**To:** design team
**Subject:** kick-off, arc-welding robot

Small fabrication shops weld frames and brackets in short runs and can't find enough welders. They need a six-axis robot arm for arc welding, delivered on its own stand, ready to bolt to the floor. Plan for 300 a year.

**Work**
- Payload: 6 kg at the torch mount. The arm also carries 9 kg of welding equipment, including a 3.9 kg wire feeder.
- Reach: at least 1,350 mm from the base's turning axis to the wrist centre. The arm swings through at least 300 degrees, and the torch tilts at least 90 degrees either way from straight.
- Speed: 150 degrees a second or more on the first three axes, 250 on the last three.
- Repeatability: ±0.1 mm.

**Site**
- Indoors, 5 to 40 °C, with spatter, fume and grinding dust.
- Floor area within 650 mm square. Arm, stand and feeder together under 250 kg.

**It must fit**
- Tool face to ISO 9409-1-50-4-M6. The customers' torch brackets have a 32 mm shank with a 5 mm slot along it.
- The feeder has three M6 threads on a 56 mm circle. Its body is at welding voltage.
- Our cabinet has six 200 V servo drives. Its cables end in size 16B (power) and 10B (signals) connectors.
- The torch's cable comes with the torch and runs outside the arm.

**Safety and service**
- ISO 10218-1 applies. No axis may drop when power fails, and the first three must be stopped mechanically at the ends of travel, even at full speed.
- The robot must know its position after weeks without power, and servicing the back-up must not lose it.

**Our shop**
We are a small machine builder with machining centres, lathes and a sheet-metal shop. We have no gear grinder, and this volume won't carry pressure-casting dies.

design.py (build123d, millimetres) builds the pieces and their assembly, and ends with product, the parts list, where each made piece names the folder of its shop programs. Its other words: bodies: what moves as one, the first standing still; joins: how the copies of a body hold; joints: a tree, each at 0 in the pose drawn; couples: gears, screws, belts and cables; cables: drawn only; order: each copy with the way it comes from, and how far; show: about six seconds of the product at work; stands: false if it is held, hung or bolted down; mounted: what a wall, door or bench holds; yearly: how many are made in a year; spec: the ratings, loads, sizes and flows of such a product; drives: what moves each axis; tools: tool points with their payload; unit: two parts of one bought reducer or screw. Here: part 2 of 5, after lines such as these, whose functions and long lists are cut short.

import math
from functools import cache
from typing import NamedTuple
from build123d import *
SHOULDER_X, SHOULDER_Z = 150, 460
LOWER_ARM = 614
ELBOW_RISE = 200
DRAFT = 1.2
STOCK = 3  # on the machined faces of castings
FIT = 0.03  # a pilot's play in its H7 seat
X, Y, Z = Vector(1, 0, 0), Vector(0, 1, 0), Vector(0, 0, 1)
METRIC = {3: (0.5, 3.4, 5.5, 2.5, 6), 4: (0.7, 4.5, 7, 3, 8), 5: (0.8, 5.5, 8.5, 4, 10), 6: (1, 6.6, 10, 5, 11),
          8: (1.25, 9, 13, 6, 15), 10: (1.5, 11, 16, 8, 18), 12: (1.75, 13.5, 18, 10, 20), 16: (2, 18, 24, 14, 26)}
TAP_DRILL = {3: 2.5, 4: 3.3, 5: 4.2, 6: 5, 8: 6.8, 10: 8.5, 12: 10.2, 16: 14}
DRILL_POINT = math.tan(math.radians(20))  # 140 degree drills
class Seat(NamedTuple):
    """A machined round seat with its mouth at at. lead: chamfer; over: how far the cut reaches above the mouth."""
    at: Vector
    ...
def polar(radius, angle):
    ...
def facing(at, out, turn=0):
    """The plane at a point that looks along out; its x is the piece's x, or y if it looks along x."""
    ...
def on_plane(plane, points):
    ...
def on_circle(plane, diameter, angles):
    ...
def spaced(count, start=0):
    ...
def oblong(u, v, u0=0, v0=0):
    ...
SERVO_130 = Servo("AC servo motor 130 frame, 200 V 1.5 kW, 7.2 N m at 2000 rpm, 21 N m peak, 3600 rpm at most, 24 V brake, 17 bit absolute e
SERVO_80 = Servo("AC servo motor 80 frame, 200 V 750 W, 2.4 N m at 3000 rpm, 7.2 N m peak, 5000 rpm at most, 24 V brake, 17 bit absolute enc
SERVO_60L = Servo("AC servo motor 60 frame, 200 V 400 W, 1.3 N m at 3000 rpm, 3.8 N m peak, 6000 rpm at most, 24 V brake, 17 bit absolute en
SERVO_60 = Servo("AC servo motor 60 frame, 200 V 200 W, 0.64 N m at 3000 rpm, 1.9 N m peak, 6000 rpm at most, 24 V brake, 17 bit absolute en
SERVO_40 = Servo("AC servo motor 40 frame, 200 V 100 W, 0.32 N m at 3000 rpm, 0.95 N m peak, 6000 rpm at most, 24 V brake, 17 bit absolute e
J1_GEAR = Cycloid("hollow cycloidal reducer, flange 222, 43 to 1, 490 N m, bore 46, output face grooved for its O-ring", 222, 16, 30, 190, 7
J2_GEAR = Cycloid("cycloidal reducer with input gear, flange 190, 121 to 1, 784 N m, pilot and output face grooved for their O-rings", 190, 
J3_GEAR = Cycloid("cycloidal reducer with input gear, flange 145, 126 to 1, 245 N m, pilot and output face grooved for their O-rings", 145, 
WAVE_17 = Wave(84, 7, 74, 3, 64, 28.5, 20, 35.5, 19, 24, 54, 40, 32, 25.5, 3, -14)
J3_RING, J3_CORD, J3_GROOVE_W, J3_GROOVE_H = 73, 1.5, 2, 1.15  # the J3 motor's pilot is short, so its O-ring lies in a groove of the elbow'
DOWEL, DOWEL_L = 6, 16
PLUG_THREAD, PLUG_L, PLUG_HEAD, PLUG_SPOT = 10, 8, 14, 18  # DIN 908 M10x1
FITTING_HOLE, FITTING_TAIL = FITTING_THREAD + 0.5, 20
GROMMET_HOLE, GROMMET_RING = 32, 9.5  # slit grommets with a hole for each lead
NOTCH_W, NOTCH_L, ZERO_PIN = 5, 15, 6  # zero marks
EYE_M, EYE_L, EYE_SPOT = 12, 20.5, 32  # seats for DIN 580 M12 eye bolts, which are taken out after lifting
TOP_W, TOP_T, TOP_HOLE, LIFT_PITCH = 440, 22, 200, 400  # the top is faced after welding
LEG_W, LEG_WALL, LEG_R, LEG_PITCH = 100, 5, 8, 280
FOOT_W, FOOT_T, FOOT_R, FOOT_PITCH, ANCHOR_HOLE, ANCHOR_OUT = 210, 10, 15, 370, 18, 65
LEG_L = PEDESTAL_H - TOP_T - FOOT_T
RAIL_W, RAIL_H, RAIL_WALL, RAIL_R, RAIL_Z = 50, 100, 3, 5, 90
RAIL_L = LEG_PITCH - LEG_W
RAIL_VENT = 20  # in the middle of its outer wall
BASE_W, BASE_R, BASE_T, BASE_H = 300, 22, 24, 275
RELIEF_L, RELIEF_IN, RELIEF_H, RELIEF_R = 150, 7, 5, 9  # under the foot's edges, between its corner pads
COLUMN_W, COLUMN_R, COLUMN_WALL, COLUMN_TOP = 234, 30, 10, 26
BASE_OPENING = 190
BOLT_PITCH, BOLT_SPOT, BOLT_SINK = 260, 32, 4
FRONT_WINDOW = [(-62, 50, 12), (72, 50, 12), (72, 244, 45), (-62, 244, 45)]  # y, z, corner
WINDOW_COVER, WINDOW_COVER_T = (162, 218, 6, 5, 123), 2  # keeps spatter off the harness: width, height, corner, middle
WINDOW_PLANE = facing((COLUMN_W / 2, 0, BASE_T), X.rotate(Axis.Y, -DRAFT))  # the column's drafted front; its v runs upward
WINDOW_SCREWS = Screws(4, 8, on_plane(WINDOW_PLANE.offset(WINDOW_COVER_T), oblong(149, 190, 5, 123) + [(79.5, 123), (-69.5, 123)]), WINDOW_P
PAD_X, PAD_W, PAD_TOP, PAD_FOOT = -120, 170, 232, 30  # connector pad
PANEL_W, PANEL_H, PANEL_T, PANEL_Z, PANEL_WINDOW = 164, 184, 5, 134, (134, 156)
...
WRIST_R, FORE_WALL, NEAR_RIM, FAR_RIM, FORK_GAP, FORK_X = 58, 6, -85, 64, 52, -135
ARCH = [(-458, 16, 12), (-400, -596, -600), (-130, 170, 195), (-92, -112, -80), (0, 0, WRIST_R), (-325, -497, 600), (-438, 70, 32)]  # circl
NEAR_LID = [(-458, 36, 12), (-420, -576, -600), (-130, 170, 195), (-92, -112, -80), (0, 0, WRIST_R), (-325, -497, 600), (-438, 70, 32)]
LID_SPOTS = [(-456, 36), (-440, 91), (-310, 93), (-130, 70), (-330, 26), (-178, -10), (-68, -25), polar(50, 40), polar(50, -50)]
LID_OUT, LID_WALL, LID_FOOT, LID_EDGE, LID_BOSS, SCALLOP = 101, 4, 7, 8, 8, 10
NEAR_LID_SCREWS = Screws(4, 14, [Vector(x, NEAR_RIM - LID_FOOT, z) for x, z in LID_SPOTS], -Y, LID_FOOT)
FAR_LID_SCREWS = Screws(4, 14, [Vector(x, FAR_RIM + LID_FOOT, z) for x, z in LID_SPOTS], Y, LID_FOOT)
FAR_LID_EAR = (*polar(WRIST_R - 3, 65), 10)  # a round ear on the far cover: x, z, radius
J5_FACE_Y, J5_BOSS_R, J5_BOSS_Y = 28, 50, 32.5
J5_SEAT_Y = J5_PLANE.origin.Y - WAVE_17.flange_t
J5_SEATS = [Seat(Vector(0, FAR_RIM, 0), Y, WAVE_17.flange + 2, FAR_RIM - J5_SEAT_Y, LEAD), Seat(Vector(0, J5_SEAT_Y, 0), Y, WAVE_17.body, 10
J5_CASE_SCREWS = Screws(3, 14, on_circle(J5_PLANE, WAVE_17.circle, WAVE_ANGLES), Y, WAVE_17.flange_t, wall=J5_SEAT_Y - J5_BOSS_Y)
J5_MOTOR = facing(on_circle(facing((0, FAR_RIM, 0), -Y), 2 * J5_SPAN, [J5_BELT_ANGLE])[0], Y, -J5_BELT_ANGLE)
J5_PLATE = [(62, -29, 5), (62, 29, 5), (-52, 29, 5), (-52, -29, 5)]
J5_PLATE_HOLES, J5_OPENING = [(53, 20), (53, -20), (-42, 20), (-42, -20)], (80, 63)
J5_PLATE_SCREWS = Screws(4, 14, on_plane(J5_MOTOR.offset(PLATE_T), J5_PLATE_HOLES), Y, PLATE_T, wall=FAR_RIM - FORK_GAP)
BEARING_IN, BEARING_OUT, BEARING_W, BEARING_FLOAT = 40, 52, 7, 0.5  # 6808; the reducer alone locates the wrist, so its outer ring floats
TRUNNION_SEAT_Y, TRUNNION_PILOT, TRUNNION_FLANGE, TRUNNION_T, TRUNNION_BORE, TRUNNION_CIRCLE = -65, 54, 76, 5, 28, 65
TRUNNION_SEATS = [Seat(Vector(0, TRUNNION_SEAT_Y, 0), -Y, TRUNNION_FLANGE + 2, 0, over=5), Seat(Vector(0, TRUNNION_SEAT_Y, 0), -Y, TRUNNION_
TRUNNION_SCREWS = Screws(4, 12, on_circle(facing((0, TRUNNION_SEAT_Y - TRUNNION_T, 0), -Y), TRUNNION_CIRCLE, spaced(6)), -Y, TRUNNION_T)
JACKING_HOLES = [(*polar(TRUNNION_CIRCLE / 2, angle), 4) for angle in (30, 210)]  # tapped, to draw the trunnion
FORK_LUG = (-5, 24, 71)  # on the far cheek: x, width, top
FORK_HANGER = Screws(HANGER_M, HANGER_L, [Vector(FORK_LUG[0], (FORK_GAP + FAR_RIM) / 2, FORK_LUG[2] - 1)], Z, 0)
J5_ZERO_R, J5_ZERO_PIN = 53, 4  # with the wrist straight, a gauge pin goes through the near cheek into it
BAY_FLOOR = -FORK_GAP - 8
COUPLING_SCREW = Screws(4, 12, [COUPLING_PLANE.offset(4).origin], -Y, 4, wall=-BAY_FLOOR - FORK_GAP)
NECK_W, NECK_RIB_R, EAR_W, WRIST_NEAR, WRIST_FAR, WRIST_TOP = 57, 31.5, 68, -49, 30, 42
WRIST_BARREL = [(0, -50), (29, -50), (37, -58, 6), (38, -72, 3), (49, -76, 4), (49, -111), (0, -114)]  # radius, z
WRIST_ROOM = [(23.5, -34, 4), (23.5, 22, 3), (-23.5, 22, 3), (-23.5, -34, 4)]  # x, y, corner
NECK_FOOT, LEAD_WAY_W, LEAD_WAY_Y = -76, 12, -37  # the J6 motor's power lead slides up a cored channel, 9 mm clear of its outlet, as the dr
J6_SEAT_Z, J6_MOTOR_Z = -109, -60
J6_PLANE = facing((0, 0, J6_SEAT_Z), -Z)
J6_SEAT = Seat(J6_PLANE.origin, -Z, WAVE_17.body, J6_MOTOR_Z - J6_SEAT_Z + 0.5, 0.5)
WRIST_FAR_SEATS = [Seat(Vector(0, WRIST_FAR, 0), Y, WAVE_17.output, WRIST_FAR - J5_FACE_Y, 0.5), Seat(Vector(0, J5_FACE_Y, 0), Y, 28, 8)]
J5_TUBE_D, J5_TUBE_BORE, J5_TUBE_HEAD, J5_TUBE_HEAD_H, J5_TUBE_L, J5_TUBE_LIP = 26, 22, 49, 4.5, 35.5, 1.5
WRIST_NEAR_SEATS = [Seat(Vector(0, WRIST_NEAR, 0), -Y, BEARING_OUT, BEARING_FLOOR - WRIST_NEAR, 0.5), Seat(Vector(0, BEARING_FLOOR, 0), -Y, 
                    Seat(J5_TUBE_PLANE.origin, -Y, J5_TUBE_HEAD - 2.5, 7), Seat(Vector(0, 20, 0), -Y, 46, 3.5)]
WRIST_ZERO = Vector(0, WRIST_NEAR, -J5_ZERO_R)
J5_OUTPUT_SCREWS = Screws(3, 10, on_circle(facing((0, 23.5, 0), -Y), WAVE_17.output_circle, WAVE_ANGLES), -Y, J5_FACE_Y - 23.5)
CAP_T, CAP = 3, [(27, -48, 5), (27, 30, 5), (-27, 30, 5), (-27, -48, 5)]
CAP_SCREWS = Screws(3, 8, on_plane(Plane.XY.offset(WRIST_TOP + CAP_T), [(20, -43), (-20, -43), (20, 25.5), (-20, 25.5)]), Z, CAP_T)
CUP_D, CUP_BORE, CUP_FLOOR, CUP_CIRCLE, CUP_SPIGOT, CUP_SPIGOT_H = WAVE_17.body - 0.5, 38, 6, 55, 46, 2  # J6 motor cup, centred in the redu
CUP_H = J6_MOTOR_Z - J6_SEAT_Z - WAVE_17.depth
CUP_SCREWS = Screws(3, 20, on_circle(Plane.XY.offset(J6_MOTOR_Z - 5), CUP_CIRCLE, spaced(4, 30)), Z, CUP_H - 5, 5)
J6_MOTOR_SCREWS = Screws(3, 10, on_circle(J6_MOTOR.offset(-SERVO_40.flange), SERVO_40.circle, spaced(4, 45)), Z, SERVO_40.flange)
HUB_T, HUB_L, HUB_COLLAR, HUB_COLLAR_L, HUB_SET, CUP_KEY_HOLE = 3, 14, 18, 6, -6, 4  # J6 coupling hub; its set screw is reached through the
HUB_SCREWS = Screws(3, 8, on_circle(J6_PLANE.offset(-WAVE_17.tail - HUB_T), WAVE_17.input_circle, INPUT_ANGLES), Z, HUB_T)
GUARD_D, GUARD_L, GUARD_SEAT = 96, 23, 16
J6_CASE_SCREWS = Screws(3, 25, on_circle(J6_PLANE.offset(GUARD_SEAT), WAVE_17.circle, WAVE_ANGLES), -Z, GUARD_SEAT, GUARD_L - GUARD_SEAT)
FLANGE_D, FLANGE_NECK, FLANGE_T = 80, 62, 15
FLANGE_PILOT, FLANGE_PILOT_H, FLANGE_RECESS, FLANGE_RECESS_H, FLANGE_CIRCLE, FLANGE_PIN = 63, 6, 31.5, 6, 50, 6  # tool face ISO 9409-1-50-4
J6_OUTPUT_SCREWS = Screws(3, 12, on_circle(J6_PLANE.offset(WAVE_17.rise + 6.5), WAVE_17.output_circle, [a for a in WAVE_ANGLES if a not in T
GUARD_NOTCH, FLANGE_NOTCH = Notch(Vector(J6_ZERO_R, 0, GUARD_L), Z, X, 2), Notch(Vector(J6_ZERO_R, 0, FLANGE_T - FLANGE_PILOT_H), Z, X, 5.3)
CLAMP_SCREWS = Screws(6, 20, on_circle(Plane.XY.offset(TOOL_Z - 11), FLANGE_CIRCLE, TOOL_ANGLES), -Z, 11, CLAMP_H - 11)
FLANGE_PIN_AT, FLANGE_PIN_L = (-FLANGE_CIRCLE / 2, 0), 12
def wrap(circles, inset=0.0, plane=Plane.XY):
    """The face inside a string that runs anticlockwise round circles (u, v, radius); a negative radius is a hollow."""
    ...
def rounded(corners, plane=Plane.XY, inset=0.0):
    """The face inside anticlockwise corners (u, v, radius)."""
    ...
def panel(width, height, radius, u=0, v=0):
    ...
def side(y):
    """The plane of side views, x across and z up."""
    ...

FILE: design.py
def prism(face, way, length):
    return Solid.extrude(face, way * length)


def drafted(face, way, length, edge=0):
    """A face drawn along way with the foundry's draft, its far edge rounded."""
    with BuildPart() as part:
        extrude(face if face.normal_at().dot(way) > 0 else -face, amount=length, taper=DRAFT)
        if edge:
            fillet(part.faces().sort_by(Axis((0, 0, 0), way))[-1].edges(), edge)
    return part.part


def parted(face, toward, away, edge=0):
    """A side view drawn both ways from the parting: toward -y, and away."""
    return drafted(face, -Y, toward, edge) + drafted(face, Y, away, edge)


def turned(profile, plane=Plane.XY):
    """The solid that a profile gives about the plane's normal: (radius, height), or (radius, height, corner radius)."""
    outline = Face(Wire.make_polygon([plane.from_local_coords((r, 0, h)) for r, h, *_ in profile]))
    for r, h, corner in (p for p in profile if len(p) > 2):
        outline = outline.fillet_2d(corner, [outline.vertices().sort_by_distance(plane.from_local_coords((r, 0, h)))[0]])
    return Solid.revolve(outline, 360, Axis(plane.origin, plane.z_dir))


def rod(at, out, d, low, high):
    return Solid.make_cylinder(d / 2, high - low, facing(at, out).offset(low))


def cut(*solids):
    add(list(solids), mode=Mode.SUBTRACT)


def face_off(at, out):
    """Takes off all that stands beyond a machined face."""
    cut(rod(at, out, 2000, 0, 60))


def bore(*seats):
    for s in seats:
        r = s.d / 2
        mouth = [(r, -s.lead), (r + s.lead, 0)] if s.lead else [(r, s.over)]
        cut(turned([(0, -s.depth), (r, -s.depth), *mouth, (0, s.over)], facing(s.at, s.out)))


def drilled(at, out, d, depth, over=0.0):
    return turned([(0, over), (d / 2, over), (d / 2, -depth), (0, -depth - DRILL_POINT * d / 2)], facing(at, out))


def clearance_holes(*sets, counterbore=None):
    for s in sets:
        cut(*[rod(p, s.out, METRIC[s.m][1], -s.grip - 1, 1) for p in s.spots])
        if s.sink or counterbore:
            cut(*[rod(p, s.out, counterbore or METRIC[s.m][4], 0, s.sink + 1 if s.sink else 50) for p in s.spots])


def tapped_holes(*sets):
    for s in sets:
        r, core = s.m / 2, TAP_DRILL[s.m] / 2
        profile = [(0, 0), (r, 0), (r, -s.tap_depth), (core, -s.tap_depth), (core, -s.drill_depth), (0, -s.drill_depth - DRILL_POINT * core)]
        cut(*[turned(profile, facing(p - s.out * s.grip, s.out)) for p in s.spots])


def grease_ports(ports):
    """Spot face, M10x1 thread and the passage into the grease chamber."""
    for at, out, depth in ports:
        cut(rod(at, out, PLUG_SPOT, 0, 8), rod(at, out, PLUG_THREAD, -PLUG_L - 2, 0))
        cut(drilled(at, out, PLUG_THREAD - 1, depth))


def dowel_spot(gear, plane):
    return on_circle(plane, gear.output_circle, [gear.dowel_angle])[0]


def dowel_hole(at, out, d=DOWEL, length=DOWEL_L, play=0.02):
    """Reamed for half of a dowel's length, and drilled a little further."""
    cut(rod(at, out, d + play, -length / 2 - 1, 0))
    cut(drilled(at, out, d - 0.2, length / 2 + 2.5))


def notch_plane(n):
    return Plane(n.at, x_dir=n.way, z_dir=n.out)


def zero_notches(*notches):
    cut(*[prism(wrap([(0, 0, NOTCH_W / 2), (NOTCH_L, 0, NOTCH_W / 2)], plane=notch_plane(n).offset(-n.depth)), n.out, n.depth + 1) for n in notches])


def spur_outline(teeth, phase=0):
    """Involute teeth of 20 degrees with rounded roots, a tooth at the angle phase."""
    pitch = MODULE * teeth / 2
    base, tip, root = pitch * math.cos(math.radians(20)), pitch + MODULE, pitch - 1.25 * MODULE

    def half(r):
        roll = [math.acos(min(base / q, 1)) for q in (pitch, r)]
        return math.degrees((math.pi * MODULE / 2 - BACKLASH) / (2 * pitch) + (math.tan(roll[0]) - roll[0]) - (math.tan(roll[1]) - roll[1]))

    low, step, edges = root + 0.45 * MODULE, 360 / teeth, []
    toe = half(low) + math.degrees(0.33 * MODULE / root)
    flank = [(root, toe), (root + 0.14 * MODULE, half(low) + math.degrees(0.09 * MODULE / root)), (low, half(low)), ((low + tip) / 2, half((low + tip) / 2)), (tip, half(tip))]
    for k in range(teeth):
        a = phase + k * step
        points = [polar(r, a - w) for r, w in flank] + [polar(tip, a)] + [polar(r, a + w) for r, w in flank[::-1]] + [polar(root, a + step / 2), polar(root, a + step - toe)]
        edges += [Edge.make_three_point_arc(*points[i:i + 3]) for i in range(0, 12, 2)]
    return Face(Wire(edges))


# ---------------------------------------------------------------- castings: the body as moulded, its cores, the machined piece
@cache
def base_body():
    with BuildPart() as body:
        add(drafted(rounded(panel(BASE_W, BASE_W, BASE_R), Plane.XY.offset(-STOCK)), Z, BASE_T + STOCK, 4))
        add(drafted(rounded(panel(COLUMN_W, COLUMN_W, COLUMN_R), Plane.XY.offset(BASE_T)), Z, BASE_H + STOCK - BASE_T))
        fillet([e for e in body.edges().filter_by_position(Axis.Z, BASE_T, BASE_T) if max(abs(e.center().X), abs(e.center().Y)) < COLUMN_W / 2 + 1], 12)
        add(drafted(rounded(panel(28, PAD_W, 6, PAD_X + 6), Plane.XY.offset(BASE_T - 2)), Z, PAD_TOP - BASE_T, 3))
        add(drafted(rounded(panel(*STOP_LUG, 3, STOP_LUG_AT), facing((0, 0, BASE_H), Z, STOP_ANGLE)), Z, STOCK + STOP_LUG_H, 1))
    return body.part


@cache
def base_core():
    inside = COLUMN_W - 2 * COLUMN_WALL
    with BuildPart() as core:
        add(drafted(rounded(panel(inside, inside, COLUMN_R - 6), Plane.XY.offset(BASE_T)), Z, BASE_H - COLUMN_TOP - BASE_T, 4))
        fillet(core.faces().sort_by(Axis.Z)[0].edges(), 4)
        add(rod((0, 0, 0), Z, BASE_OPENING, -40, 60))
        add(rod((0, 0, BASE_H), Z, J1_GEAR.body - 2 * STOCK, -60, 40))
        extrude(rounded(FRONT_WINDOW, Plane.YZ.offset(90)), amount=45, dir=X)
        extrude(rounded(panel(*PANEL_WINDOW, 8, 0, PANEL_Z), Plane.YZ.offset(-90)), amount=45, dir=-X)
    return core.part


RELIEFS = [on_plane(facing((0, 0, 0), Z, angle), [(BASE_W / 2 - RELIEF_IN + RELIEF_R, way * RELIEF_L / 2) for way in (1, -1)]) for angle in spaced(4)]


def make_base():
    with BuildPart() as base:
        add(base_body())
        cut(base_core())
        face_off((0, 0, 0), -Z)
        cut(*[prism(wrap([(p.X, p.Y, RELIEF_R) for p in ends]), Z, RELIEF_H) for ends in RELIEFS])
        extrude(rounded(panel(BASE_W, 300, 0, 0, PAD_FOOT + 150), Plane.YZ.offset(PAD_X)), amount=20, dir=-X, mode=Mode.SUBTRACT)
        bore(J1_LAND, J1_SEAT, *BOLT_SEATS)
        clearance_holes(BASE_BOLTS)
        tapped_holes(J1_CASE_SCREWS, PANEL_SCREWS, WINDOW_SCREWS)
        dowel_hole((*J1_ZERO, BASE_H + STOCK), Z, ZERO_PIN)
        for p in BASE_DOWELS:
            dowel_hole(p, -Z, BASE_DOWEL, BASE_DOWEL_L)
    return base.part


def turret_slab(plan, top):
    """A level part of the turret, with draft above and below."""
    low, reach = DECK_LOW - SLAB_STOCK, 205
    with BuildPart() as slab:
        extrude(rounded(plan, Plane.XY.offset(low - 5)), amount=100, dir=Z)
        add(parted(rounded(panel(400, top - low, 0, 0, (top + low) / 2), side(TURRET_PARTING)), reach, reach), mode=Mode.INTERSECT)
    return slab.part


def j2_lug():
    """The side view of the J2 stops' lug at the parting, grown by its draft."""
    rear, front = [Vector(J2_LUG_APEX) + Vector(polar(length, heading)) for heading, length, *_ in J2_LUG_FACES]
    corners = [(*J2_LUG_APEX, 3), (rear.X, rear.Y, 3), (rear.X, front.Y, 1), (front.X, front.Y, 1)]
    return rounded(corners, side(TURRET_PARTING), (J2_BUFFER_Y - TURRET_PARTING) * math.tan(math.radians(DRAFT)))


@cache
def turret_body():
    parting = side(TURRET_PARTING)
    with BuildPart() as body:
        add(turret_slab(DECK, DECK_TOP + 2))
        add(turret_slab(GEARBOX, GEARBOX_TOP + SLAB_STOCK) & rod((0, 0, DECK_TOP - 10), Z, 500, 0, 60))
        add(drafted(rounded(SHOULDER, parting), -Y, TURRET_PARTING - J2_SEAT_Y + STOCK))
        add(drafted(wrap([(EAR_X, EAR_Z, EAR_R), (70, EAR_Z - 50, 12), (70, EAR_Z + 36, 12)], plane=parting), -Y, EAR_T, 3))
        add(drafted(j2_lug(), -Y, TURRET_PARTING - J2_LUG_END))
        add(drafted(rounded(panel(EYE_BOSS_W, 30, 4, EYE_BOSS[0], EYE_BOSS[2] - 12), parting), -Y, TURRET_PARTING - EYE_BOSS[1] + EYE_BOSS_W / 2, 2))
        add(drafted(Face(Wire.make_circle(DECK_CLIP_BOSS / 2, facing((DECK_CLIP.at.X, TURRET_PARTING, DECK_CLIP.at.Z), -Y))), -Y, TURRET_PARTING - DECK_CLIP.at.Y + STOCK))
        add(parted(rounded(panel(*HARNESS_RIB, 4, HARNESS_CLIP.X, HARNESS_CLIP.Z - 8), parting), 4, HARNESS_CLIP.Y - TURRET_PARTING + 2))
    return body.part


@cache
def turret_cores():
    """The gear chamber, and the motor pocket with the bore behind it."""
    floor = J2_MOTOR.origin.Y
    pocket = [(0, -150), (SERVO_130.pilot / 2 - STOCK, -150), (SERVO_130.pilot / 2 - STOCK, floor + STOCK), (J2_PAD / 2 - 1, floor + STOCK), (J2_PAD / 2, floor - 2),
              (J2_POCKET / 2, floor - 2, 3), (J2_POCKET / 2 + 1, TURRET_PARTING + 30), (0, TURRET_PARTING + 30)]
    return turned([(0, 260), (CHAMBER_D / 2, 260), (CHAMBER_D / 2, CHAMBER_TOP, 3), (0, CHAMBER_TOP)]), turned(pocket, facing((SHOULDER_X, 0, SHOULDER_Z), Y))


def make_turret():
    with BuildPart() as turret:
        add(turret_body())
        cut(*turret_cores())
        face_off((0, 0, DECK_LOW), -Z)
        cut(prism(rounded(panel(300, 300, 0, SHOULDER_X, J2_FACED_FROM + 150), side(J2_SEAT_Y)), -Y, 2 * STOCK))
        cut(prism(rounded(MOTOR_PAD, Plane.XY.offset(GEARBOX_TOP)), Z, 12))
        cut(rod(J2_MOTOR.origin, Y, J2_PAD + 4, 0, 6))
        cut(prism(rounded(panel(HARNESS_RIB[0] + 2, 40, 0, HARNESS_CLIP.X, HARNESS_RIB_FACED + 20), side(HARNESS_CLIP.Y)), Y, 4))
        bore(J1_OUTPUT_SEAT, *J1_TUBE_SEATS, J1_TUBE_FACE, *J1_MOTOR_SEATS, *J2_SEATS, J2_RECESS, *PIN_SEATS, EAR_HOLE, DECK_CLIP, *[Seat(s.spots[0], Z, EYE_SPOT, 0, over=8) for s in TURRET_EYES])
        tapped_holes(J1_OUTPUT_SCREWS, J1_MOTOR_SCREWS, J2_CASE_SCREWS, from_behind(J2_MOTOR_SCREWS), DECK_CLIP_SCREW, HARNESS_SCREW, *J2_BUFFERS, *TURRET_EYES)
        dowel_hole(dowel_spot(J1_GEAR, J1_PLANE), -Z)
        cut(*[rod((x, y, DECK_LOW), Z, d, -1, DECK_TOP - DECK_LOW + 4) for x, y, d in [(*J1_ZERO, ZERO_PIN + 0.02), *sized(DECK_HOLD_SPOTS, HOLD_HOLE)]])
        zero_notches(TURRET_NOTCH)
        grease_ports(TURRET_PORTS)
    return turret.part


def from_behind(screws):
    """The same holes through a wall, tapped from its other side."""
    return screws._replace(spots=[p - screws.out * (screws.grip + screws.wall) for p in screws.spots], out=-screws.out, grip=0)


def arm_section(row, wall=0):
    z, rear, front, bevel, inner, knee, outer = row
    lean = math.tan(math.radians(DRAFT + 0.6))
    if wall:
        corners = [(rear + wall + 2, outer + wall), (bevel - wall / 2, outer + wall), (front - wall - 1, knee + wall / 2), (front - wall - 1, inner - wall), (rear + wall + 2, inner - wall)]
        return rounded([(*p, 9) for p in corners], Plane.XY.offset(z))
    return rounded([(rear, ARM_PARTING, 0), (rear + lean * (ARM_PARTING - outer), outer, ARM_CORNER), (bevel, outer, ARM_CHAMFER_R), (front - lean * (ARM_PARTING - knee), knee, ARM_CORNER),
                    (front, ARM_PARTING, 0), (front - lean * (inner - ARM_PARTING), inner, ARM_CORNER), (rear + lean * (inner - ARM_PARTING), inner, ARM_CORNER)], Plane.XY.offset(z))


def hub(radius, z, inner, outer, edge):
    with BuildPart() as part:
        add(parted(Face(Wire.make_circle(radius, facing((0, ARM_PARTING, z), -Y))), ARM_PARTING - outer, inner - ARM_PARTING))
        fillet(part.faces().sort_by(Axis.Y)[0].edges(), edge)
    return part.part


@cache
def lower_arm_body():
    with BuildPart() as body:
        loft([arm_section(row) for row in ARM_ROWS])
        add(hub(HUB2_R, 0, HUB2_IN, HUB2_OUT, 6))
        add(hub(HUB3_R, LOWER_ARM, HUB3_IN, HUB2_OUT, 6))
        add(drafted(Face(Wire.make_circle(STOP_BOSS / 2, facing(STOP_SEATS[0].at - Y * 12, Y))), Y, 14))
        cut(turned(CUP2, facing((0, 0, 0), Y)), turned(CUP3, facing((0, 0, LOWER_ARM), Y)))
    return body.part


@cache
def lower_arm_core():
    with BuildPart() as core:
        loft([arm_section(row, ARM_WALL) for row in ARM_ROWS[1:]])
        cut(*[rod(strike.offset(STRIKE_PAD_T - STRIKE_PAD_R).origin, Y, 2 * STRIKE_PAD_R, -100, 50) for strike in STRIKES])
        fillet(core.faces().filter_by(GeomType.CYLINDER).edges(), STRIKE_PAD_BLEND)
        cut(rod((0, HUB2_FLOOR - 2, 0), Y, 2 * HUB2_R + 2, 0, 90), rod((0, HUB3_OUT, LOWER_ARM), Y, 2 * HUB3_R, 0, 60))
        add(turned([(0, 0), (HUB2_MOUTH - 5, 0), (HUB2_MOUTH, 4), (HUB2_MOUTH + 2, 80), (0, 80)], facing((0, HUB2_FLOOR - STOCK, 0), -Y)))
        slant, lip = [rod(LIP_AT, Vector(way).normalized(), 520, 0, 200) for way in LIP_LOOKS]
        add(slant & lip & Solid.make_box(240, 113, 240, Plane((-120, HUB3_OUT - 113, LOWER_ARM - 130))))
        add(rod((0, HUB3_OUT, LOWER_ARM), -Y, 2 * (HUB3_R - ARM_WALL - 2), 0, 50))
        for p in CLIP_SEATS:
            cut(rod(p, -Y, 16, -14, 2))
        cut(rod(STOP_SEATS[0].at, -Y, 2 * STOP_SCREW.m + 4, 0, STOP_SINK + STOP_WALL))
    return core.part


def make_lower_arm():
    with BuildPart() as arm:
        add(lower_arm_body())
        cut(lower_arm_core())
        bore(*ARM_INNER_SEATS, *ARM_OUTER_SEATS, *STOP_SEATS, *[Seat(p, -Y, 18, 0, over=4) for p in CLIP_SEATS])
        clearance_holes(J2_OUTPUT_SCREWS, J3_OUTPUT_SCREWS)
        tapped_holes(CLIP_SCREWS, STOP_SCREW)
        zero_notches(*ARM_NOTCHES)
        cut(*[rod((x, HUB2_OUT, z), Y, HOLD_HOLE, 0, HUB3_IN - HUB2_OUT) for x, z in HOLD_SPOTS])
        dowel_hole(dowel_spot(J2_GEAR, J2_ARM), Y)
        dowel_hole(dowel_spot(J3_GEAR, J3_ARM), Y)
        grease_ports(ARM_PORTS)
    return arm.part


def j3_lug():
    """Drawn from the parting, and grown there by its draft; beyond the barrel it is hollowed for the lower arm's hub."""
    (rear, front), (low, top), end = J3_LUG_X, J3_LUG_Z, J3_LUG_Y[0]
    lean = math.tan(math.radians(DRAFT))
    with BuildPart() as lug:
        add(drafted(rounded([(rear, low, 3), (front, low, 3), (front, top, 3), (rear, top, 3)], side(0), (end + 8) * lean), -Y, -end))
        cut(turned([(0, 0), (J3_LUG_CLEAR, 0), (J3_LUG_CLEAR + 30 * lean, 30), (0, 30)], facing((0, BARREL_OUT, 0), -Y)))
    return lug.part


@cache
def elbow_body():
    axis = facing((0, 0, ELBOW_RISE), X)
    with BuildPart() as body:
        add(parted(rounded(CASE_SIDE_VIEW, side(0)), 140, 140) & prism(rounded(CASE_END_VIEW, Plane.YZ), X, 200))
        for x in TOP_RIBS:
            add(drafted(rounded(panel(TOP_RIB_W, 44, 5, x, TOP_RIB_H - 22), side(0)), -Y, -TOP_RIB_END, 2))
        add(drafted(rounded(panel(*ZERO_PAD[:2], 5, CASE_FRONT + 6, ELBOW_RISE), side(0)), -Y, ZERO_PAD[2], 2))
        add(drafted(wrap(NECK, -2, side(0)), -Y, -BARREL_OUT, 6))
        add(drafted(rounded([(SHELF_PAD[0], 40, 0), (SHELF_PAD[1], 40, 0), (SHELF_PAD[1], SHELF_Z + 4, 4), (SHELF_PAD[0], SHELF_Z + 4, 4)], side(0)), -Y, -BARREL_OUT - 4))
        add(j3_lug())
        add(turned([(0, 170), (RING_R + 2, 170), (RING_R, 192), (RING_R, RING_FRONT + 2), (0, RING_FRONT + 2 * STOCK)], axis))
    return body.part

@cache
def elbow_cores():
    """The gear case's room with its mouths, and the back of the barrel with the motor pocket."""
    floor = J3_MOTOR.origin.Y
    with BuildPart() as room:
        extrude(rounded(CASE_ROOM, Plane.YZ.offset(CASE_REAR + 12)), amount=FRONT_WALL_X - CASE_REAR - 12, dir=X)
        fillet(room.faces().sort_by(Axis.X)[-1].edges(), 3)
        extrude(rounded(CASE_MOUTH, Plane.YZ.offset(50)), amount=50, dir=X)
        extrude(rounded(SIDE_WINDOW, side(-150)), amount=50, dir=Y)
        extrude(wrap([(0, ELBOW_RISE, J4_BOSS_R), (0, CASE_TOP, 40)], plane=Plane.YZ.offset(J4_BOSS_X)), amount=20, dir=X, mode=Mode.SUBTRACT)
        for seat, floor_x in zip(J4_SEATS, (J4_STEP_X + STOCK, J4_SEAT_X + STOCK, J4_BOSS_X - STOCK)):
            add(rod((0, 0, ELBOW_RISE), X, seat.d - 2 * STOCK, floor_x, 240))
        for v in (1, -1):  # posts for the roll motor's plate
            extrude(rounded(panel(36, 16, 7, -6, 45 * v), J4_MOTOR.offset(PLATE_T - 2)), amount=60, dir=X, mode=Mode.SUBTRACT)
    with BuildPart() as back:
        extrude(rounded([(-110, -110, 0), (200, -110, 0), (200, 47, 0), (76, 47, 25), (76, 112, 0), (-110, 112, 0)], side(BARREL_IN)), amount=50, dir=Y)
        add(turned([(0, -135), (J3_GEAR.flange / 2 - 2, -135), (J3_GEAR.flange / 2 - 2, J3_SEAT_Y - STOCK), (SERVO_80.pilot / 2 - STOCK, J3_SEAT_Y - STOCK), (SERVO_80.pilot / 2 - STOCK, floor + STOCK),
                    (J3_PAD / 2 - 1, floor + STOCK), (J3_PAD / 2, floor - 2), (J3_POCKET / 2, floor - 2, 4), (J3_POCKET / 2 + 1, 0), (0, 0)], facing((0, 0, 0), Y)))
        add(drafted(rounded(NECK_POCKET, side(BARREL_IN)), -Y, BARREL_IN - NECK_FLOOR, 4))
    return room.part, back.part


def make_elbow_housing():
    with BuildPart() as elbow:
        add(elbow_body())
        cut(*elbow_cores())
        cut(prism(rounded(panel(200, 400, 0, 150, 150), side(CASE_SIDE)), -Y, 2 * STOCK))
        face_off((RING_FRONT, 0, 0), X)
        cut(prism(rounded(REAR_FACE, Plane.YZ.offset(CASE_REAR)), -X, 8))
        cut(prism(rounded(SHELF_FACE, Plane.XY.offset(SHELF_Z)), Z, 20))
        cut(*[prism(rounded(post, J4_MOTOR.offset(PLATE_T)), -X, 3) for post in J4_POSTS])
        cut(rod(J3_MOTOR.origin, Y, J3_PAD + 4, 0, 6))
        cut(oring_groove(J3_RING, J3_CORD, J3_GROOVE_W, J3_GROOVE_H, facing(J3_MOTOR.origin, Y)))
        bore(*J3_SEATS, *J4_SEATS, *[Seat(p, -X, POST_SPOT, 0, over=STOCK) for p in BELT_GUARD_POSTS.spots])
        clearance_holes(J4_CASE_SCREWS)
        tapped_holes(J3_CASE_SCREWS, from_behind(J3_MOTOR_SCREWS), BELT_GUARD_POSTS, J4_PLATE_SCREWS, SIDE_COVER_SCREWS, REAR_COVER_SCREWS, SHELF_SCREWS, CONNECTOR_SCREWS, ELBOW_HANGERS)
        zero_notches(*ELBOW_NOTCHES)
        grease_ports(ELBOW_PORTS)
    return elbow.part


@cache
def forearm_body():
    cone = [(0, ROOT_X - 2 * STOCK), (ROOT_CONE[0][0], ROOT_X - 2), *ROOT_CONE[1:], (0, ROOT_CONE[-1][1] + 5)]
    with BuildPart() as body:
        add(parted(wrap(ARCH, -1, side(0)), -NEAR_RIM + STOCK, FAR_RIM + STOCK))
        add(turned(cone, facing((0, 0, 0), X)))
        add(drafted(rounded(panel(FORK_LUG[1], 30, 4, FORK_LUG[0], FORK_LUG[2] - 15), side(0)), Y, FAR_RIM + STOCK))
    return body.part


@cache
def forearm_cores():
    """The rooms of root, arch and cable bay, and the gap of the fork."""
    with BuildPart() as room:
        extrude(wrap(NEAR_LID, FORE_WALL + 1, side(NEAR_RIM - 25)), amount=-NEAR_RIM + FAR_RIM + 50, dir=Y)
        extrude(rounded(panel(300, 300, 0, FORK_X - FORE_WALL + 150), side(BAY_FLOOR)), amount=200, dir=Y, mode=Mode.SUBTRACT)
        extrude(rounded(panel(190, 300, 0, -215), side(FORK_GAP)), amount=60, dir=Y, mode=Mode.SUBTRACT)
        cut(rod((0, TRUNNION_SEAT_Y - STOCK, 0), Y, TRUNNION_FLANGE, 0, 12))
        for x, z in LID_SPOTS:
            cut(rod((x, NEAR_RIM, z), Y, 14, -30, 26), rod((x, FAR_RIM, z), -Y, 14, -30, 18))
        cut(rod((J5_ZERO_R, NEAR_RIM, 0), Y, J5_ZERO_PIN + 6, -30, 26))
        extrude(wrap([(BUNDLE_CLIP.X, BUNDLE_CLIP.Z + rise, BUNDLE_BOSS[0] / 2) for rise in (0, 10)], plane=side(BUNDLE_CLIP.Y)), amount=BUNDLE_BOSS[1], dir=Y, mode=Mode.SUBTRACT)
        extrude(rounded(panel(*J5_OPENING, 5, 6), J5_MOTOR.offset(-20)), amount=45, dir=Y)
        add(turned([(0, ROOT_ROOM[0][1]), *ROOT_ROOM, (0, ROOT_ROOM[-1][1] + 10)], facing((0, 0, 0), X)))
    with BuildPart() as gap:
        extrude(rounded(panel(250, 2 * FORK_GAP, 22, FORK_X + 125), Plane.XY.offset(-90)), amount=210, dir=Z)
        cut(turned([(0, J5_BOSS_Y), (J5_BOSS_R - 8, J5_BOSS_Y), (J5_BOSS_R - 2, J5_BOSS_Y + 3), (J5_BOSS_R, J5_BOSS_Y + 10), (J5_BOSS_R + 1, FORK_GAP + 1), (0, FORK_GAP + 1)], facing((0, 0, 0), Y)))
        add(rod((0, 0, 0), Y, WAVE_17.body - 2 * STOCK, 0, 90))
        add(rod((0, 0, 0), Y, WAVE_17.flange - 4, J5_SEAT_Y + STOCK, 90))
        add(rod((0, 0, 0), -Y, TRUNNION_PILOT - 2 * STOCK, 0, 68))
    return room.part, gap.part


def make_forearm():
    with BuildPart() as forearm:
        add(forearm_body())
        cut(*forearm_cores())
        face_off((0, NEAR_RIM, 0), -Y)
        cut(Solid.make_box(560, 20, 200, Plane((-476, FAR_RIM, -80))))
        face_off((ROOT_X, 0, 0), -X)
        bore(*J5_SEATS, *TRUNNION_SEATS)
        tapped_holes(J4_OUTPUT_SCREWS, J5_CASE_SCREWS, J5_PLATE_SCREWS, TRUNNION_SCREWS, NEAR_LID_SCREWS, FAR_LID_SCREWS, COUPLING_SCREW, BUNDLE_SCREW, FORK_HANGER)
        cut(rod((J5_ZERO_R, NEAR_RIM, 0), Y, J5_ZERO_PIN + 0.02, -1, -NEAR_RIM - FORK_GAP + 1))
        for p in ROOT_DOWELS:
            dowel_hole(p, -X)
    return forearm.part


@cache
def lid_body(rim, way):
    """A side cover's outside: way is -1 on the near side, 1 on the far one."""
    with BuildPart() as body:
        add(drafted(wrap(NEAR_LID, 1, side(rim - 2 * way)), Y * way, LID_OUT - abs(rim) + 2, LID_EDGE))
        if way > 0:
            x, z, r = FAR_LID_EAR
            add(drafted(Face(Wire.make_circle(r, facing((x, rim - 2, z), Y))), Y, LID_OUT - rim - LID_EDGE, 3))
    return body.part


def lid_opening(rim, way):
    """A cover's inside, between the bosses of its screws."""
    with BuildSketch(side(rim - 2 * way)) as opening:
        add(wrap(NEAR_LID, LID_WALL + 5))
        with Locations(*LID_SPOTS):
            Circle(LID_BOSS + 3, mode=Mode.SUBTRACT)
        with Locations((J5_ZERO_R, 0)):  # shuts the zero pin's hole
            Circle(J5_ZERO_PIN + 3, mode=Mode.SUBTRACT)
        offset(amount=3)
    return opening.sketch.face()


@cache
def lid_core(rim, way):
    with BuildPart() as core:
        extrude(lid_opening(rim, way), amount=LID_OUT - abs(rim) + 2 - LID_WALL, dir=Y * way)
        fillet(core.faces().sort_by(Axis((0, 0, 0), Y * way))[-1].edges(), 2.5)
    return core.part


def make_near_cover():
    with BuildPart() as cover:
        add(lid_body(NEAR_RIM, -1))
        cut(lid_core(NEAR_RIM, -1))
        face_off((0, NEAR_RIM, 0), Y)
        clearance_holes(NEAR_LID_SCREWS, counterbore=SCALLOP)
    return cover.part


def make_far_cover():
    with BuildPart() as cover:
        add(lid_body(FAR_RIM, 1))
        cut(lid_core(FAR_RIM, 1))
        face_off((0, FAR_RIM, 0), -Y)
        clearance_holes(FAR_LID_SCREWS, counterbore=SCALLOP)
    return cover.part


@cache
def wrist_body():
    top = WRIST_TOP + STOCK
    with BuildPart() as body:
        add(parted(rounded(panel(NECK_W + 1, top - NECK_FOOT, 4, 0, (top + NECK_FOOT) / 2), side(0)), -WRIST_NEAR + 2, WRIST_FAR + 2))
        add(parted(Face(Wire.make_circle(EAR_W / 2 - 1, side(0))), -WRIST_NEAR + 2, WRIST_FAR + 2))
        add(turned(WRIST_BARREL))
        add(turned([(0, -60), (NECK_RIB_R, -60), (NECK_RIB_R, top - 8, 3), (NECK_W / 2 - 3, top - 4), (0, top - 4)]))
    return body.part


@cache
def wrist_core():
    with BuildPart() as core:
        extrude(rounded(WRIST_ROOM, Plane.XY.offset(J6_MOTOR_Z - STOCK - 1)), amount=140, dir=Z)
        extrude(wrap([(0, LEAD_WAY_Y + LEAD_WAY_W / 2, LEAD_WAY_W / 2), (0, 0, LEAD_WAY_W / 2)]), amount=120, dir=-Z)
        add(rod((0, 0, J6_MOTOR_Z - STOCK), -Z, WAVE_17.body - 2 * STOCK, 0, 80))
        add(rod((0, -30, 0), -Y, 44, 0, 45))
    return core.part


def make_wrist_body():
    with BuildPart() as wrist:
        add(wrist_body())
        cut(wrist_core())
        face_off((0, 0, WRIST_TOP), Z)
        face_off((0, 0, J6_SEAT_Z), -Z)
        face_off((0, WRIST_NEAR, 0), -Y)
        cut(Solid.make_box(100, 10, 100, Plane((-50, WRIST_FAR, -51))))
        bore(J6_SEAT, *WRIST_FAR_SEATS, *WRIST_NEAR_SEATS)
        clearance_holes(J5_OUTPUT_SCREWS)
        tapped_holes(J6_CASE_SCREWS, CAP_SCREWS)
        dowel_hole(WRIST_ZERO, -Y, J5_ZERO_PIN, 10)
    return wrist.part


# ---------------------------------------------------------------- pedestal
def plate(outline, thickness, holes=(), windows=()):
    """A flat piece on z = 0: holes are (u, v, diameter), windows are outlines."""
    with BuildPart() as part:
        extrude(outline, amount=thickness, dir=Z)
        cut(*[rod((u, v, 0), Z, d, -1, thickness + 1) for u, v, d in holes], *[prism(w, Z, thickness) for w in windows])
    return part.part


def sized(points, d):
    return [(*p, d) for p in points]


def flat(screws, plane):
    """Where screws pass through a plate that lies in this plane."""
    return [tuple(plane.to_local_coords(p))[:2] for p in screws.spots]


def make_pedestal_top():
    with BuildPart() as top:
        add(plate(rounded(panel(TOP_W, TOP_W, 5)), TOP_T, [(0, 0, TOP_HOLE)]))
        with Locations(Plane.XY.offset(TOP_T)):
            with GridLocations(BOLT_PITCH, BOLT_PITCH, 2, 2):
                Hole(BASE_BOLTS.m / 2)
            with GridLocations(LIFT_PITCH, LIFT_PITCH, 2, 2):
                Hole(EYE_M / 2)
            for spot, shank in zip(BASE_DOWELS, DOWEL_SHANKS):
                with Locations(spot):
                    Hole((shank - 0.02) / 2)
    return top.part


def box_section(width, height, wall, radius, length):
    with BuildPart() as tube:
        with BuildSketch():
            RectangleRounded(width, height, radius)
            RectangleRounded(width - 2 * wall, height - 2 * wall, radius - wall, mode=Mode.SUBTRACT)
        extrude(amount=length)
    return tube.part


def make_pedestal_leg():
    return box_section(LEG_W, LEG_W, LEG_WALL, LEG_R, LEG_L)


def make_pedestal_rail():
    with BuildPart() as rail:
        add(box_section(RAIL_W, RAIL_H, RAIL_WALL, RAIL_R, RAIL_L))
        cut(rod((0, 0, RAIL_L / 2), X, RAIL_VENT, 0, RAIL_W))
    return rail.part


def make_pedestal_foot():
    vent = (LEG_PITCH - FOOT_PITCH) / 2  # under the leg
    return plate(rounded(panel(FOOT_W, FOOT_W, FOOT_R)), FOOT_T, [(ANCHOR_OUT, ANCHOR_OUT, ANCHOR_HOLE), (vent, vent, 12)])


# ---------------------------------------------------------------- plates and covers
PANEL_FLAT = PANEL.offset(-PANEL_T)
SIDE_FLAT = side(CASE_SIDE)
REAR_FLAT = Plane.YZ.offset(CASE_REAR - REAR_COVER_T)
SHELF_FLAT = Plane.XY.offset(SHELF_Z)
MOUNT_FLAT = side(SHELF_Y[1] + MOUNT_T)
CAP_FLAT = Plane.XY.offset(WRIST_TOP)
PANEL_TAPS = [*sized(flat(SOCKET_SCREWS, PANEL) + flat(BAR_SCREWS, PANEL) + BOX_POSTS, 4), *sized(flat(BATTERY_SCREWS, PANEL) + BOARD_POSTS, 3), *sized(flat(EARTH_SCREW, PANEL), 5)]
PLATE_TAPS = sized([polar(SERVO_60.circle / 2, a) for a in spaced(4, 45)], SERVO_60.m)


def make_connector_plate():
    return plate(rounded(panel(PANEL_W, PANEL_H, 6)), PANEL_T, sized(flat(PANEL_SCREWS, PANEL), METRIC[5][1]) + PANEL_TAPS, [rounded(panel(SOCKET_CUT_W, length, 3, *at)) for at, length in zip(SOCKET_AT, SOCKET_CUTS)])


def make_base_window_cover():
    return plate(rounded(panel(*WINDOW_COVER)), WINDOW_COVER_T, sized(flat(WINDOW_SCREWS, WINDOW_PLANE), METRIC[4][1]))


BOX_HOLES = [*sized(SOCKET_AT, GROMMET_HOLE), *sized(BOX_POSTS, METRIC[BOX_SCREWS.m][1])]


def tray(size_x, size_y, depth, holes):
    """A folded tray with its lid on z = 0; the bends have one thickness inside."""
    height, bend = depth + BOX_T, 2 * BOX_T
    with BuildPart() as box:
        for plane, width, length in ((Plane.XZ, size_x, size_y), (Plane.YZ, size_y, size_x)):
            with BuildSketch(plane):
                with Locations((0, height)):
                    RectangleRounded(width, 2 * height, bend)
                    RectangleRounded(width - 2 * BOX_T, 2 * depth, BOX_T, mode=Mode.SUBTRACT)
                    Rectangle(width, height, align=(Align.CENTER, Align.MIN), mode=Mode.SUBTRACT)
            extrude(amount=length / 2 - bend, both=True)
            with BuildSketch(plane):  # above the bends the walls close the corners
                with Locations(*[(way * (width - BOX_T) / 2, height) for way in (1, -1)]):
                    Rectangle(BOX_T, height - bend - BOX_T / 2, align=(Align.CENTER, Align.MAX))
            extrude(amount=length / 2 - BOX_T - BOX_SEAM, both=True)
        cut(*[rod((u, v, 0), Z, d, -1, BOX_T + 1) for u, v, d in holes])
    return box.part


def make_terminal_box():
    return tray(BOX_W, BOX_H, BOX_DEPTH, BOX_HOLES)


BELT_GUARD_HOLES = [(-BELT_GUARD_SHIFT, 0, GROMMET_HOLE), *sized(flat(BELT_GUARD_SCREWS, BELT_GUARD_LID), METRIC[BELT_GUARD_SCREWS.m][1])]
BELT_GUARD_END = BELT_GUARD[0] / 2 - 2 * BOX_T


def make_belt_guard():
    """It is open toward the motor, whose plate and posts shut that side."""
    with BuildPart() as guard:
        add(tray(*BELT_GUARD, BELT_GUARD_HOLES))
        face_off((BELT_GUARD_END, 0, 0), X)
    return guard.part


def make_battery_board():
    return plate(rounded(panel(BOARD_W, BOARD_H, 0)), BOARD_T, sized(oblong(*BOARD_PITCH), 3.2))


def make_elbow_side_cover():
    return plate(rounded(SIDE_COVER), SIDE_COVER_T, [(*GLAND_AT, FITTING_HOLE), *sized(flat(SIDE_COVER_SCREWS, SIDE_FLAT), METRIC[4][1])])


def rear_cover_outline(way):
    """Two halves close round the roll motor, with room for it to slide: way is -1 for the near one, 1 for the far one."""
    width = SERVO_60L.side + 2
    with BuildSketch() as outline:
        add(rounded(REAR_COVER))
        with Locations(Pos(J4_MOTOR.origin.Y, J4_MOTOR.origin.Z) * Rot(0, 0, J4_BELT_ANGLE)):
            RectangleRounded(width + PLATE_SLOT, width, 3, mode=Mode.SUBTRACT)
            with Locations((-way * (300 - REAR_SEAM / 2), 0)):
                Rectangle(600, 600, mode=Mode.SUBTRACT)
    return outline.sketch.face()


REAR_HOLES = sized(flat(REAR_COVER_SCREWS, REAR_FLAT), METRIC[4][1])


def make_elbow_rear_cover():
    return plate(rear_cover_outline(-1), REAR_COVER_T, [(*REAR_GROMMET, GROMMET_HOLE), *REAR_HOLES[:-2]])


def make_elbow_belt_cover():
    return plate(rear_cover_outline(1), REAR_COVER_T, REAR_HOLES[-2:])


def make_motor_collar():
    """Its tongues fill the corner grooves of the roll motor, on which it is stretched."""
    s = SERVO_60L
    with BuildPart() as collar:
        with BuildSketch():
            RectangleRounded(*COLLAR, 8)
            Rectangle(s.side - 2 * COLLAR_GRIP, s.side - 2 * COLLAR_GRIP, mode=Mode.SUBTRACT)
            with PolarLocations(s.circle / 2 + corner_groove(s) / 2, 4, 45):
                SlotCenterToCenter(corner_groove(s), corner_groove(s) + COLLAR_GRIP)
        extrude(amount=COLLAR_T)
    return collar.part


def motor_plate(outline, slots, m):
    with BuildPart() as part:
        extrude(rounded(outline), amount=PLATE_T, dir=Z)
        with BuildSketch():
            Circle(SERVO_60.pilot / 2 + 0.15)
            with Locations(*[tap[:2] for tap in PLATE_TAPS]):
                Circle(SERVO_60.m / 2)
            with Locations(*slots):
                SlotCenterToCenter(PLATE_SLOT, METRIC[m][1])
        extrude(amount=PLATE_T, mode=Mode.SUBTRACT)
    return part.part


def make_roll_motor_plate():
    return motor_plate(J4_PLATE, J4_PLATE_HOLES, J4_PLATE_SCREWS.m)


def make_bend_motor_plate():
    return motor_plate(J5_PLATE, J5_PLATE_HOLES, J5_PLATE_SCREWS.m)


def make_wrist_cap():
    return plate(rounded(CAP), CAP_T, sized(flat(CAP_SCREWS, CAP_FLAT), METRIC[3][1]))


def make_feeder_shelf():
    (rear, front), (near, far) = SHELF_X, SHELF_Y
    gap_rear, gap_front, gap = J3_LUG_X[0] - J3_LUG_GAP, J3_LUG_X[1] + J3_LUG_GAP, J3_LUG_Y[1] + J3_LUG_GAP
    outline = rounded([(rear, near, 4), (gap_rear, near, 3), (gap_rear, gap, 6), (gap_front, gap, 6), (gap_front, near, 3), (front, near, 4), (front, far, 4), (rear, far, 4)])
    with BuildPart() as shelf:
        add(plate(outline, SHELF_T))
        clearance_holes(*[s.seen_from(SHELF_FLAT.origin) for s in (SHELF_SCREWS, POST_SCREW)])
        tapped_holes(MOUNT_SCREWS.seen_from(SHELF_FLAT.origin))
    return shelf.part


def make_feeder_mount():
    return plate(rounded(MOUNT), MOUNT_T, sized(flat(MOUNT_SCREWS, MOUNT_FLAT) + flat(FEEDER_SCREWS, MOUNT_FLAT), METRIC[6][1]))


# ---------------------------------------------------------------- turned pieces: profiles are (radius, z)
def local(screws, plane):
    """The same screws as a piece that lies in this plane sees them."""
    return screws._replace(spots=[plane.to_local_coords(p) for p in screws.spots], out=plane.to_local_coords(plane.origin + screws.out))


def chamfered(profile):
    """A profile whose corners (radius, z, chamfer) are broken."""
    points = []
    for a, b, c in zip(profile[-1:] + profile[:-1], profile, profile[1:] + profile[:1]):
        at = Vector(b[:2])
        points += [tuple(at + (Vector(q[:2]) - at).normalized() * b[2])[:2] for q in (a, c)] if len(b) > 2 else [b]
    return points


def keyway_section(servo):
    """A hub's keyway for a DIN 6885 key: its width, and its floor from the axis."""
    return servo.key + 0.02, servo.shaft / 2 + 0.45 * servo.key + 0.1


def keyway(servo, low, high):
    width, reach = keyway_section(servo)
    return Solid.make_box(reach, width, high - low, Plane((0, -width / 2, low)))


WHEEL_PROFILE = chamfered([(WHEEL_BORE / 2, 0, 0.5), (MODULE * (WHEEL_TEETH + 2) / 2, 0), (MODULE * (WHEEL_TEETH + 2) / 2, GEAR_W), (WHEEL_BORE / 2, GEAR_W, 0.5)])
PINION_PROFILE = chamfered([(SERVO_130.shaft / 2 + 0.01, 0, 0.5), (MODULE * (PINION_TEETH + 2) / 2, 0), (MODULE * (PINION_TEETH + 2) / 2, GEAR_W + 2), (PINION_HUB / 2, GEAR_W + 2),
                            (PINION_HUB / 2, PINION_L, 0.5), (SERVO_130.shaft / 2 + 0.01, PINION_L, 0.5)])
J1_PRESS, J4_PRESS, J5_PRESS, LINER_PRESS = 0.08, 0.07, 0.07, 0.1  # interference of the cable tubes and the liner
J1_TUBE_PROFILE = chamfered([(J1_TUBE_BORE / 2, 0, 1), (SEAL_NOSE / 2, 0), (J1_TUBE_D / 2, SEAL_NOSE_L), (J1_TUBE_D / 2, J1_TUBE_L - 23), (J1_TUBE_HEAD / 2, J1_TUBE_L - 23), (J1_TUBE_HEAD / 2, J1_TUBE_L - 20),
                             ((J1_TUBE_D + J1_PRESS) / 2, J1_TUBE_L - 20), ((J1_TUBE_D + J1_PRESS) / 2, J1_TUBE_L, 0.8), (LINER_HEAD / 2, J1_TUBE_L, 0.3),
                             (LINER_HEAD / 2, J1_TUBE_L - LINER_HEAD_H), (J1_TUBE_BORE / 2, J1_TUBE_L - LINER_HEAD_H)])
LINER_PROFILE = chamfered([(LINER_BORE / 2, -J1_TUBE_L - LINER_TAIL, 1), ((J1_TUBE_BORE - LINER_PLAY) / 2, -J1_TUBE_L - LINER_TAIL, 0.3), ((J1_TUBE_BORE - LINER_PLAY) / 2, -LINER_HEAD_H),
                           ((LINER_HEAD + LINER_PRESS) / 2, -LINER_HEAD_H), ((LINER_HEAD + LINER_PRESS) / 2, -0.2, 0.3), (LINER_BORE / 2, -0.2, 2)])

J4_TUBE_PROFILE = chamfered([(J4_TUBE_BORE / 2, -J4_TUBE_L, 1), (J4_TUBE_D / 2 - 0.2, -J4_TUBE_L, 0.5), (J4_TUBE_D / 2 - 0.2, -ROLL_T - 1), ((J4_TUBE_D + J4_PRESS) / 2, -ROLL_T), ((J4_TUBE_D + J4_PRESS) / 2, 0),
                             (J4_TUBE_HEAD / 2, 0), (J4_TUBE_HEAD / 2, J4_TUBE_HEAD_H, 0.5), (J4_TUBE_BORE / 2, J4_TUBE_HEAD_H, 1)])
J5_TUBE_PROFILE = chamfered([(J5_TUBE_BORE / 2 - 1, 0, 0.5), ((J5_TUBE_HEAD + J5_PRESS) / 2, 0, 0.5), ((J5_TUBE_HEAD + J5_PRESS) / 2, J5_TUBE_HEAD_H, 0.3), (J5_TUBE_D / 2, J5_TUBE_HEAD_H), (J5_TUBE_D / 2, J5_TUBE_L, 0.4),
                             (J5_TUBE_BORE / 2, J5_TUBE_L, 1), (J5_TUBE_BORE / 2, J5_TUBE_LIP), (J5_TUBE_BORE / 2 - 1, J5_TUBE_LIP)])
PIN_L = DECK_LOW + PIN_FREE + PIN_SOCKET - PIN_LOW
PIN_PROFILE = chamfered([(0, 0), (PIN_TIP / 2, 0, 1), (PIN_TIP / 2, PIN_TIP_L), ((PIN_D + PIN_PRESS) / 2, PIN_TIP_L, 0.5), ((PIN_D + PIN_PRESS) / 2, PIN_L, 1), (0, PIN_L)])
STOP_PROFILE = chamfered([(METRIC[STOP_SCREW.m][1] / 2, 0), (STOP_D / 2 - FIT, 0, 0.5), (STOP_D / 2 - FIT, STOP_H, 1), (STOP_HEAD_ROOM / 2, STOP_H, 0.5), (STOP_HEAD_ROOM / 2, STOP_FLOOR), (METRIC[STOP_SCREW.m][1] / 2, STOP_FLOOR)])
ROLL_PLANE = facing((J4_FACE_X, 0, 0), X)
ROLL_PROFILE = chamfered([(J4_TUBE_D / 2, 0), (ROLL_RECESS / 2, 0), (ROLL_RECESS / 2, -ROLL_PILOT, 0.5), (ROLL_R, -ROLL_PILOT, 1), (ROLL_R, ROLL_T, 1), (J4_TUBE_D / 2, ROLL_T, 0.5)])
ROLL_HOLES = local(J4_OUTPUT_SCREWS, ROLL_PLANE)
TRUNNION_PLANE = facing((0, TRUNNION_SEAT_Y, 0), Y)
JOURNAL_Z = WRIST_NEAR - TRUNNION_SEAT_Y
TRUNNION_PROFILE = chamfered([(TRUNNION_BORE / 2, -TRUNNION_T, 2), (TRUNNION_FLANGE / 2 - 1, -TRUNNION_T, 0.5), (TRUNNION_FLANGE / 2 - 1, 0), ((TRUNNION_PILOT - FIT) / 2, 0), ((TRUNNION_PILOT - FIT) / 2, JOURNAL_Z - 2, 0.5),
                              (BEARING_IN / 2 + 1.5, JOURNAL_Z - 2), (BEARING_IN / 2 + 1.5, JOURNAL_Z), (BEARING_IN / 2 + 0.006, JOURNAL_Z), (BEARING_IN / 2 + 0.006, JOURNAL_Z + BEARING_W, 0.5), (TRUNNION_BORE / 2, JOURNAL_Z + BEARING_W, 1)])
CUP_PLANE = facing((0, 0, J6_MOTOR_Z), -Z)
CUP_PROFILE = chamfered([(SERVO_40.pilot / 2, 0, 0.5), (CUP_D / 2, 0, 0.5), (CUP_D / 2, CUP_H, 0.5), ((CUP_SPIGOT - FIT) / 2, CUP_H), ((CUP_SPIGOT - FIT) / 2, CUP_H + CUP_SPIGOT_H, 0.4),
                         (CUP_BORE / 2, CUP_H + CUP_SPIGOT_H, 0.5), (CUP_BORE / 2, CUP_FLOOR), (SERVO_40.pilot / 2, CUP_FLOOR)])
HUB_PLANE = J6_PLANE.offset(-WAVE_17.tail)
HUB_END, CUP_KEY_Z = -HUB_T - HUB_COLLAR_L, J6_MOTOR_Z - HUB_PLANE.origin.Z + HUB_SET
HUB_PROFILE = chamfered([(SERVO_40.shaft / 2 + 0.01, HUB_END, 0.5), (HUB_COLLAR / 2, HUB_END, 0.3), (HUB_COLLAR / 2, -HUB_T), (WAVE_17.input / 2, -HUB_T), (WAVE_17.input / 2, 0), ((WAVE_17.bore - FIT) / 2, 0),
                         ((WAVE_17.bore - FIT) / 2, HUB_L - HUB_T, 0.5), (SERVO_40.shaft / 2 + 0.01, HUB_L - HUB_T)])
GUARD_PROFILE = chamfered([(WAVE_17.flange / 2 + 0.1, 0.3, 0.5), (GUARD_D / 2, 0.3, 0.5), (GUARD_D / 2, GUARD_L, 2), (WAVE_17.body / 2 + 0.2, GUARD_L, 0.5), (WAVE_17.body / 2 + 0.2, WAVE_17.flange_t, 0.5), (WAVE_17.flange / 2 + 0.1, WAVE_17.flange_t)])
FLANGE_PLANE = J6_PLANE.offset(WAVE_17.rise)
FLANGE_PROFILE = chamfered([(10, 0), (WAVE_17.output / 2, 0), (WAVE_17.output / 2, -2, 0.5), (FLANGE_NECK / 2, -2, 0.5), (FLANGE_NECK / 2, 4), (FLANGE_D / 2, 4, 0.5), (FLANGE_D / 2, FLANGE_T - FLANGE_PILOT_H, 0.5),
                            ((FLANGE_PILOT - FIT) / 2, FLANGE_T - FLANGE_PILOT_H), ((FLANGE_PILOT - FIT) / 2, FLANGE_T, 0.5), (FLANGE_RECESS / 2, FLANGE_T, 0.5), (FLANGE_RECESS / 2, FLANGE_T - FLANGE_RECESS_H), (10, FLANGE_T - FLANGE_RECESS_H)])


def make_centre_gear():
    with BuildPart() as gear:
        extrude(spur_outline(WHEEL_TEETH), amount=GEAR_W, dir=Z)
        cut(turned([(0, 0), WHEEL_PROFILE[1], WHEEL_PROFILE[0], WHEEL_PROFILE[-1], WHEEL_PROFILE[-2], (0, GEAR_W)]))
        clearance_holes(WHEEL_SCREWS.seen_from((0, 0, GEAR_LOW)))
    return gear.part


def make_pinion():
    with BuildPart() as pinion:
        extrude(spur_outline(PINION_TEETH), amount=GEAR_W + 2, dir=Z)
        cut(rod((0, 0, 0), Z, PINION_HUB - 2, 0, PINION_L))
        add(turned([(min(r, PINION_HUB / 2), z) for r, z in PINION_PROFILE[:3] + PINION_PROFILE[5:]]))
        cut(keyway(SERVO_130, -1, PINION_L + 1), rod((0, 0, PINION_SET), Y, 5, 0, PINION_HUB))
    return pinion.part


def revolved(profile):
    with BuildPart() as part:
        with BuildSketch(Plane.XZ):
            Polygon(*profile, align=None)
        revolve(axis=Axis.Z)
    return part.part


def make_stop_pin():
    return revolved(PIN_PROFILE)


def make_stop_bush():
    return revolved(STOP_PROFILE)


def make_base_cable_tube():
    return revolved(J1_TUBE_PROFILE)


def make_harness_liner():
    return revolved(LINER_PROFILE)


def make_roll_cable_tube():
    return revolved(J4_TUBE_PROFILE)


def make_wrist_cable_tube():
    return revolved(J5_TUBE_PROFILE)


def make_roll_flange():
    with BuildPart() as flange:
        add(revolved(ROLL_PROFILE))
        clearance_holes(ROLL_HOLES)
        cut(*[rod(ROLL_PLANE.to_local_coords(p), -Z, DOWEL - 0.02, -1, ROLL_T + 1) for p in ROOT_DOWELS])
        zero_notches(ROLL_NOTCH)
    return flange.part


def make_trunnion():
    with BuildPart() as trunnion:
        add(revolved(TRUNNION_PROFILE))
        clearance_holes(local(TRUNNION_SCREWS, TRUNNION_PLANE))
        cut(*[rod((u, v, 0), -Z, m, 0, TRUNNION_T) for u, v, m in JACKING_HOLES])
    return trunnion.part


def make_twist_motor_cup():
    with BuildPart() as cup:
        add(revolved(CUP_PROFILE))
        clearance_holes(local(CUP_SCREWS, CUP_PLANE))
        tapped_holes(local(J6_MOTOR_SCREWS, CUP_PLANE))
        cut(rod((0, 0, CUP_KEY_Z), -Y, CUP_KEY_HOLE, 0, CUP_D))
    return cup.part


def make_twist_hub():
    with BuildPart() as coupling:
        add(revolved(HUB_PROFILE))
        clearance_holes(local(HUB_SCREWS, HUB_PLANE))
        cut(keyway(SERVO_40, HUB_END - 1, HUB_L), rod((0, 0, HUB_SET), -X, 3, 0, HUB_COLLAR))
    return coupling.part


def make_guard_ring():
    with BuildPart() as ring:
        add(revolved(GUARD_PROFILE))
        clearance_holes(local(J6_CASE_SCREWS, J6_PLANE))
        zero_notches(GUARD_NOTCH)
    return ring.part


def make_tool_flange():
    with BuildPart() as flange:
        add(revolved(FLANGE_PROFILE))
        clearance_holes(local(J6_OUTPUT_SCREWS, FLANGE_PLANE))
        tapped_holes(local(CLAMP_SCREWS, FLANGE_PLANE))
        dowel_hole((*FLANGE_PIN_AT, FLANGE_T), Z, FLANGE_PIN, FLANGE_PIN_L, -0.02)
        zero_notches(FLANGE_NOTCH)
    return flange.part
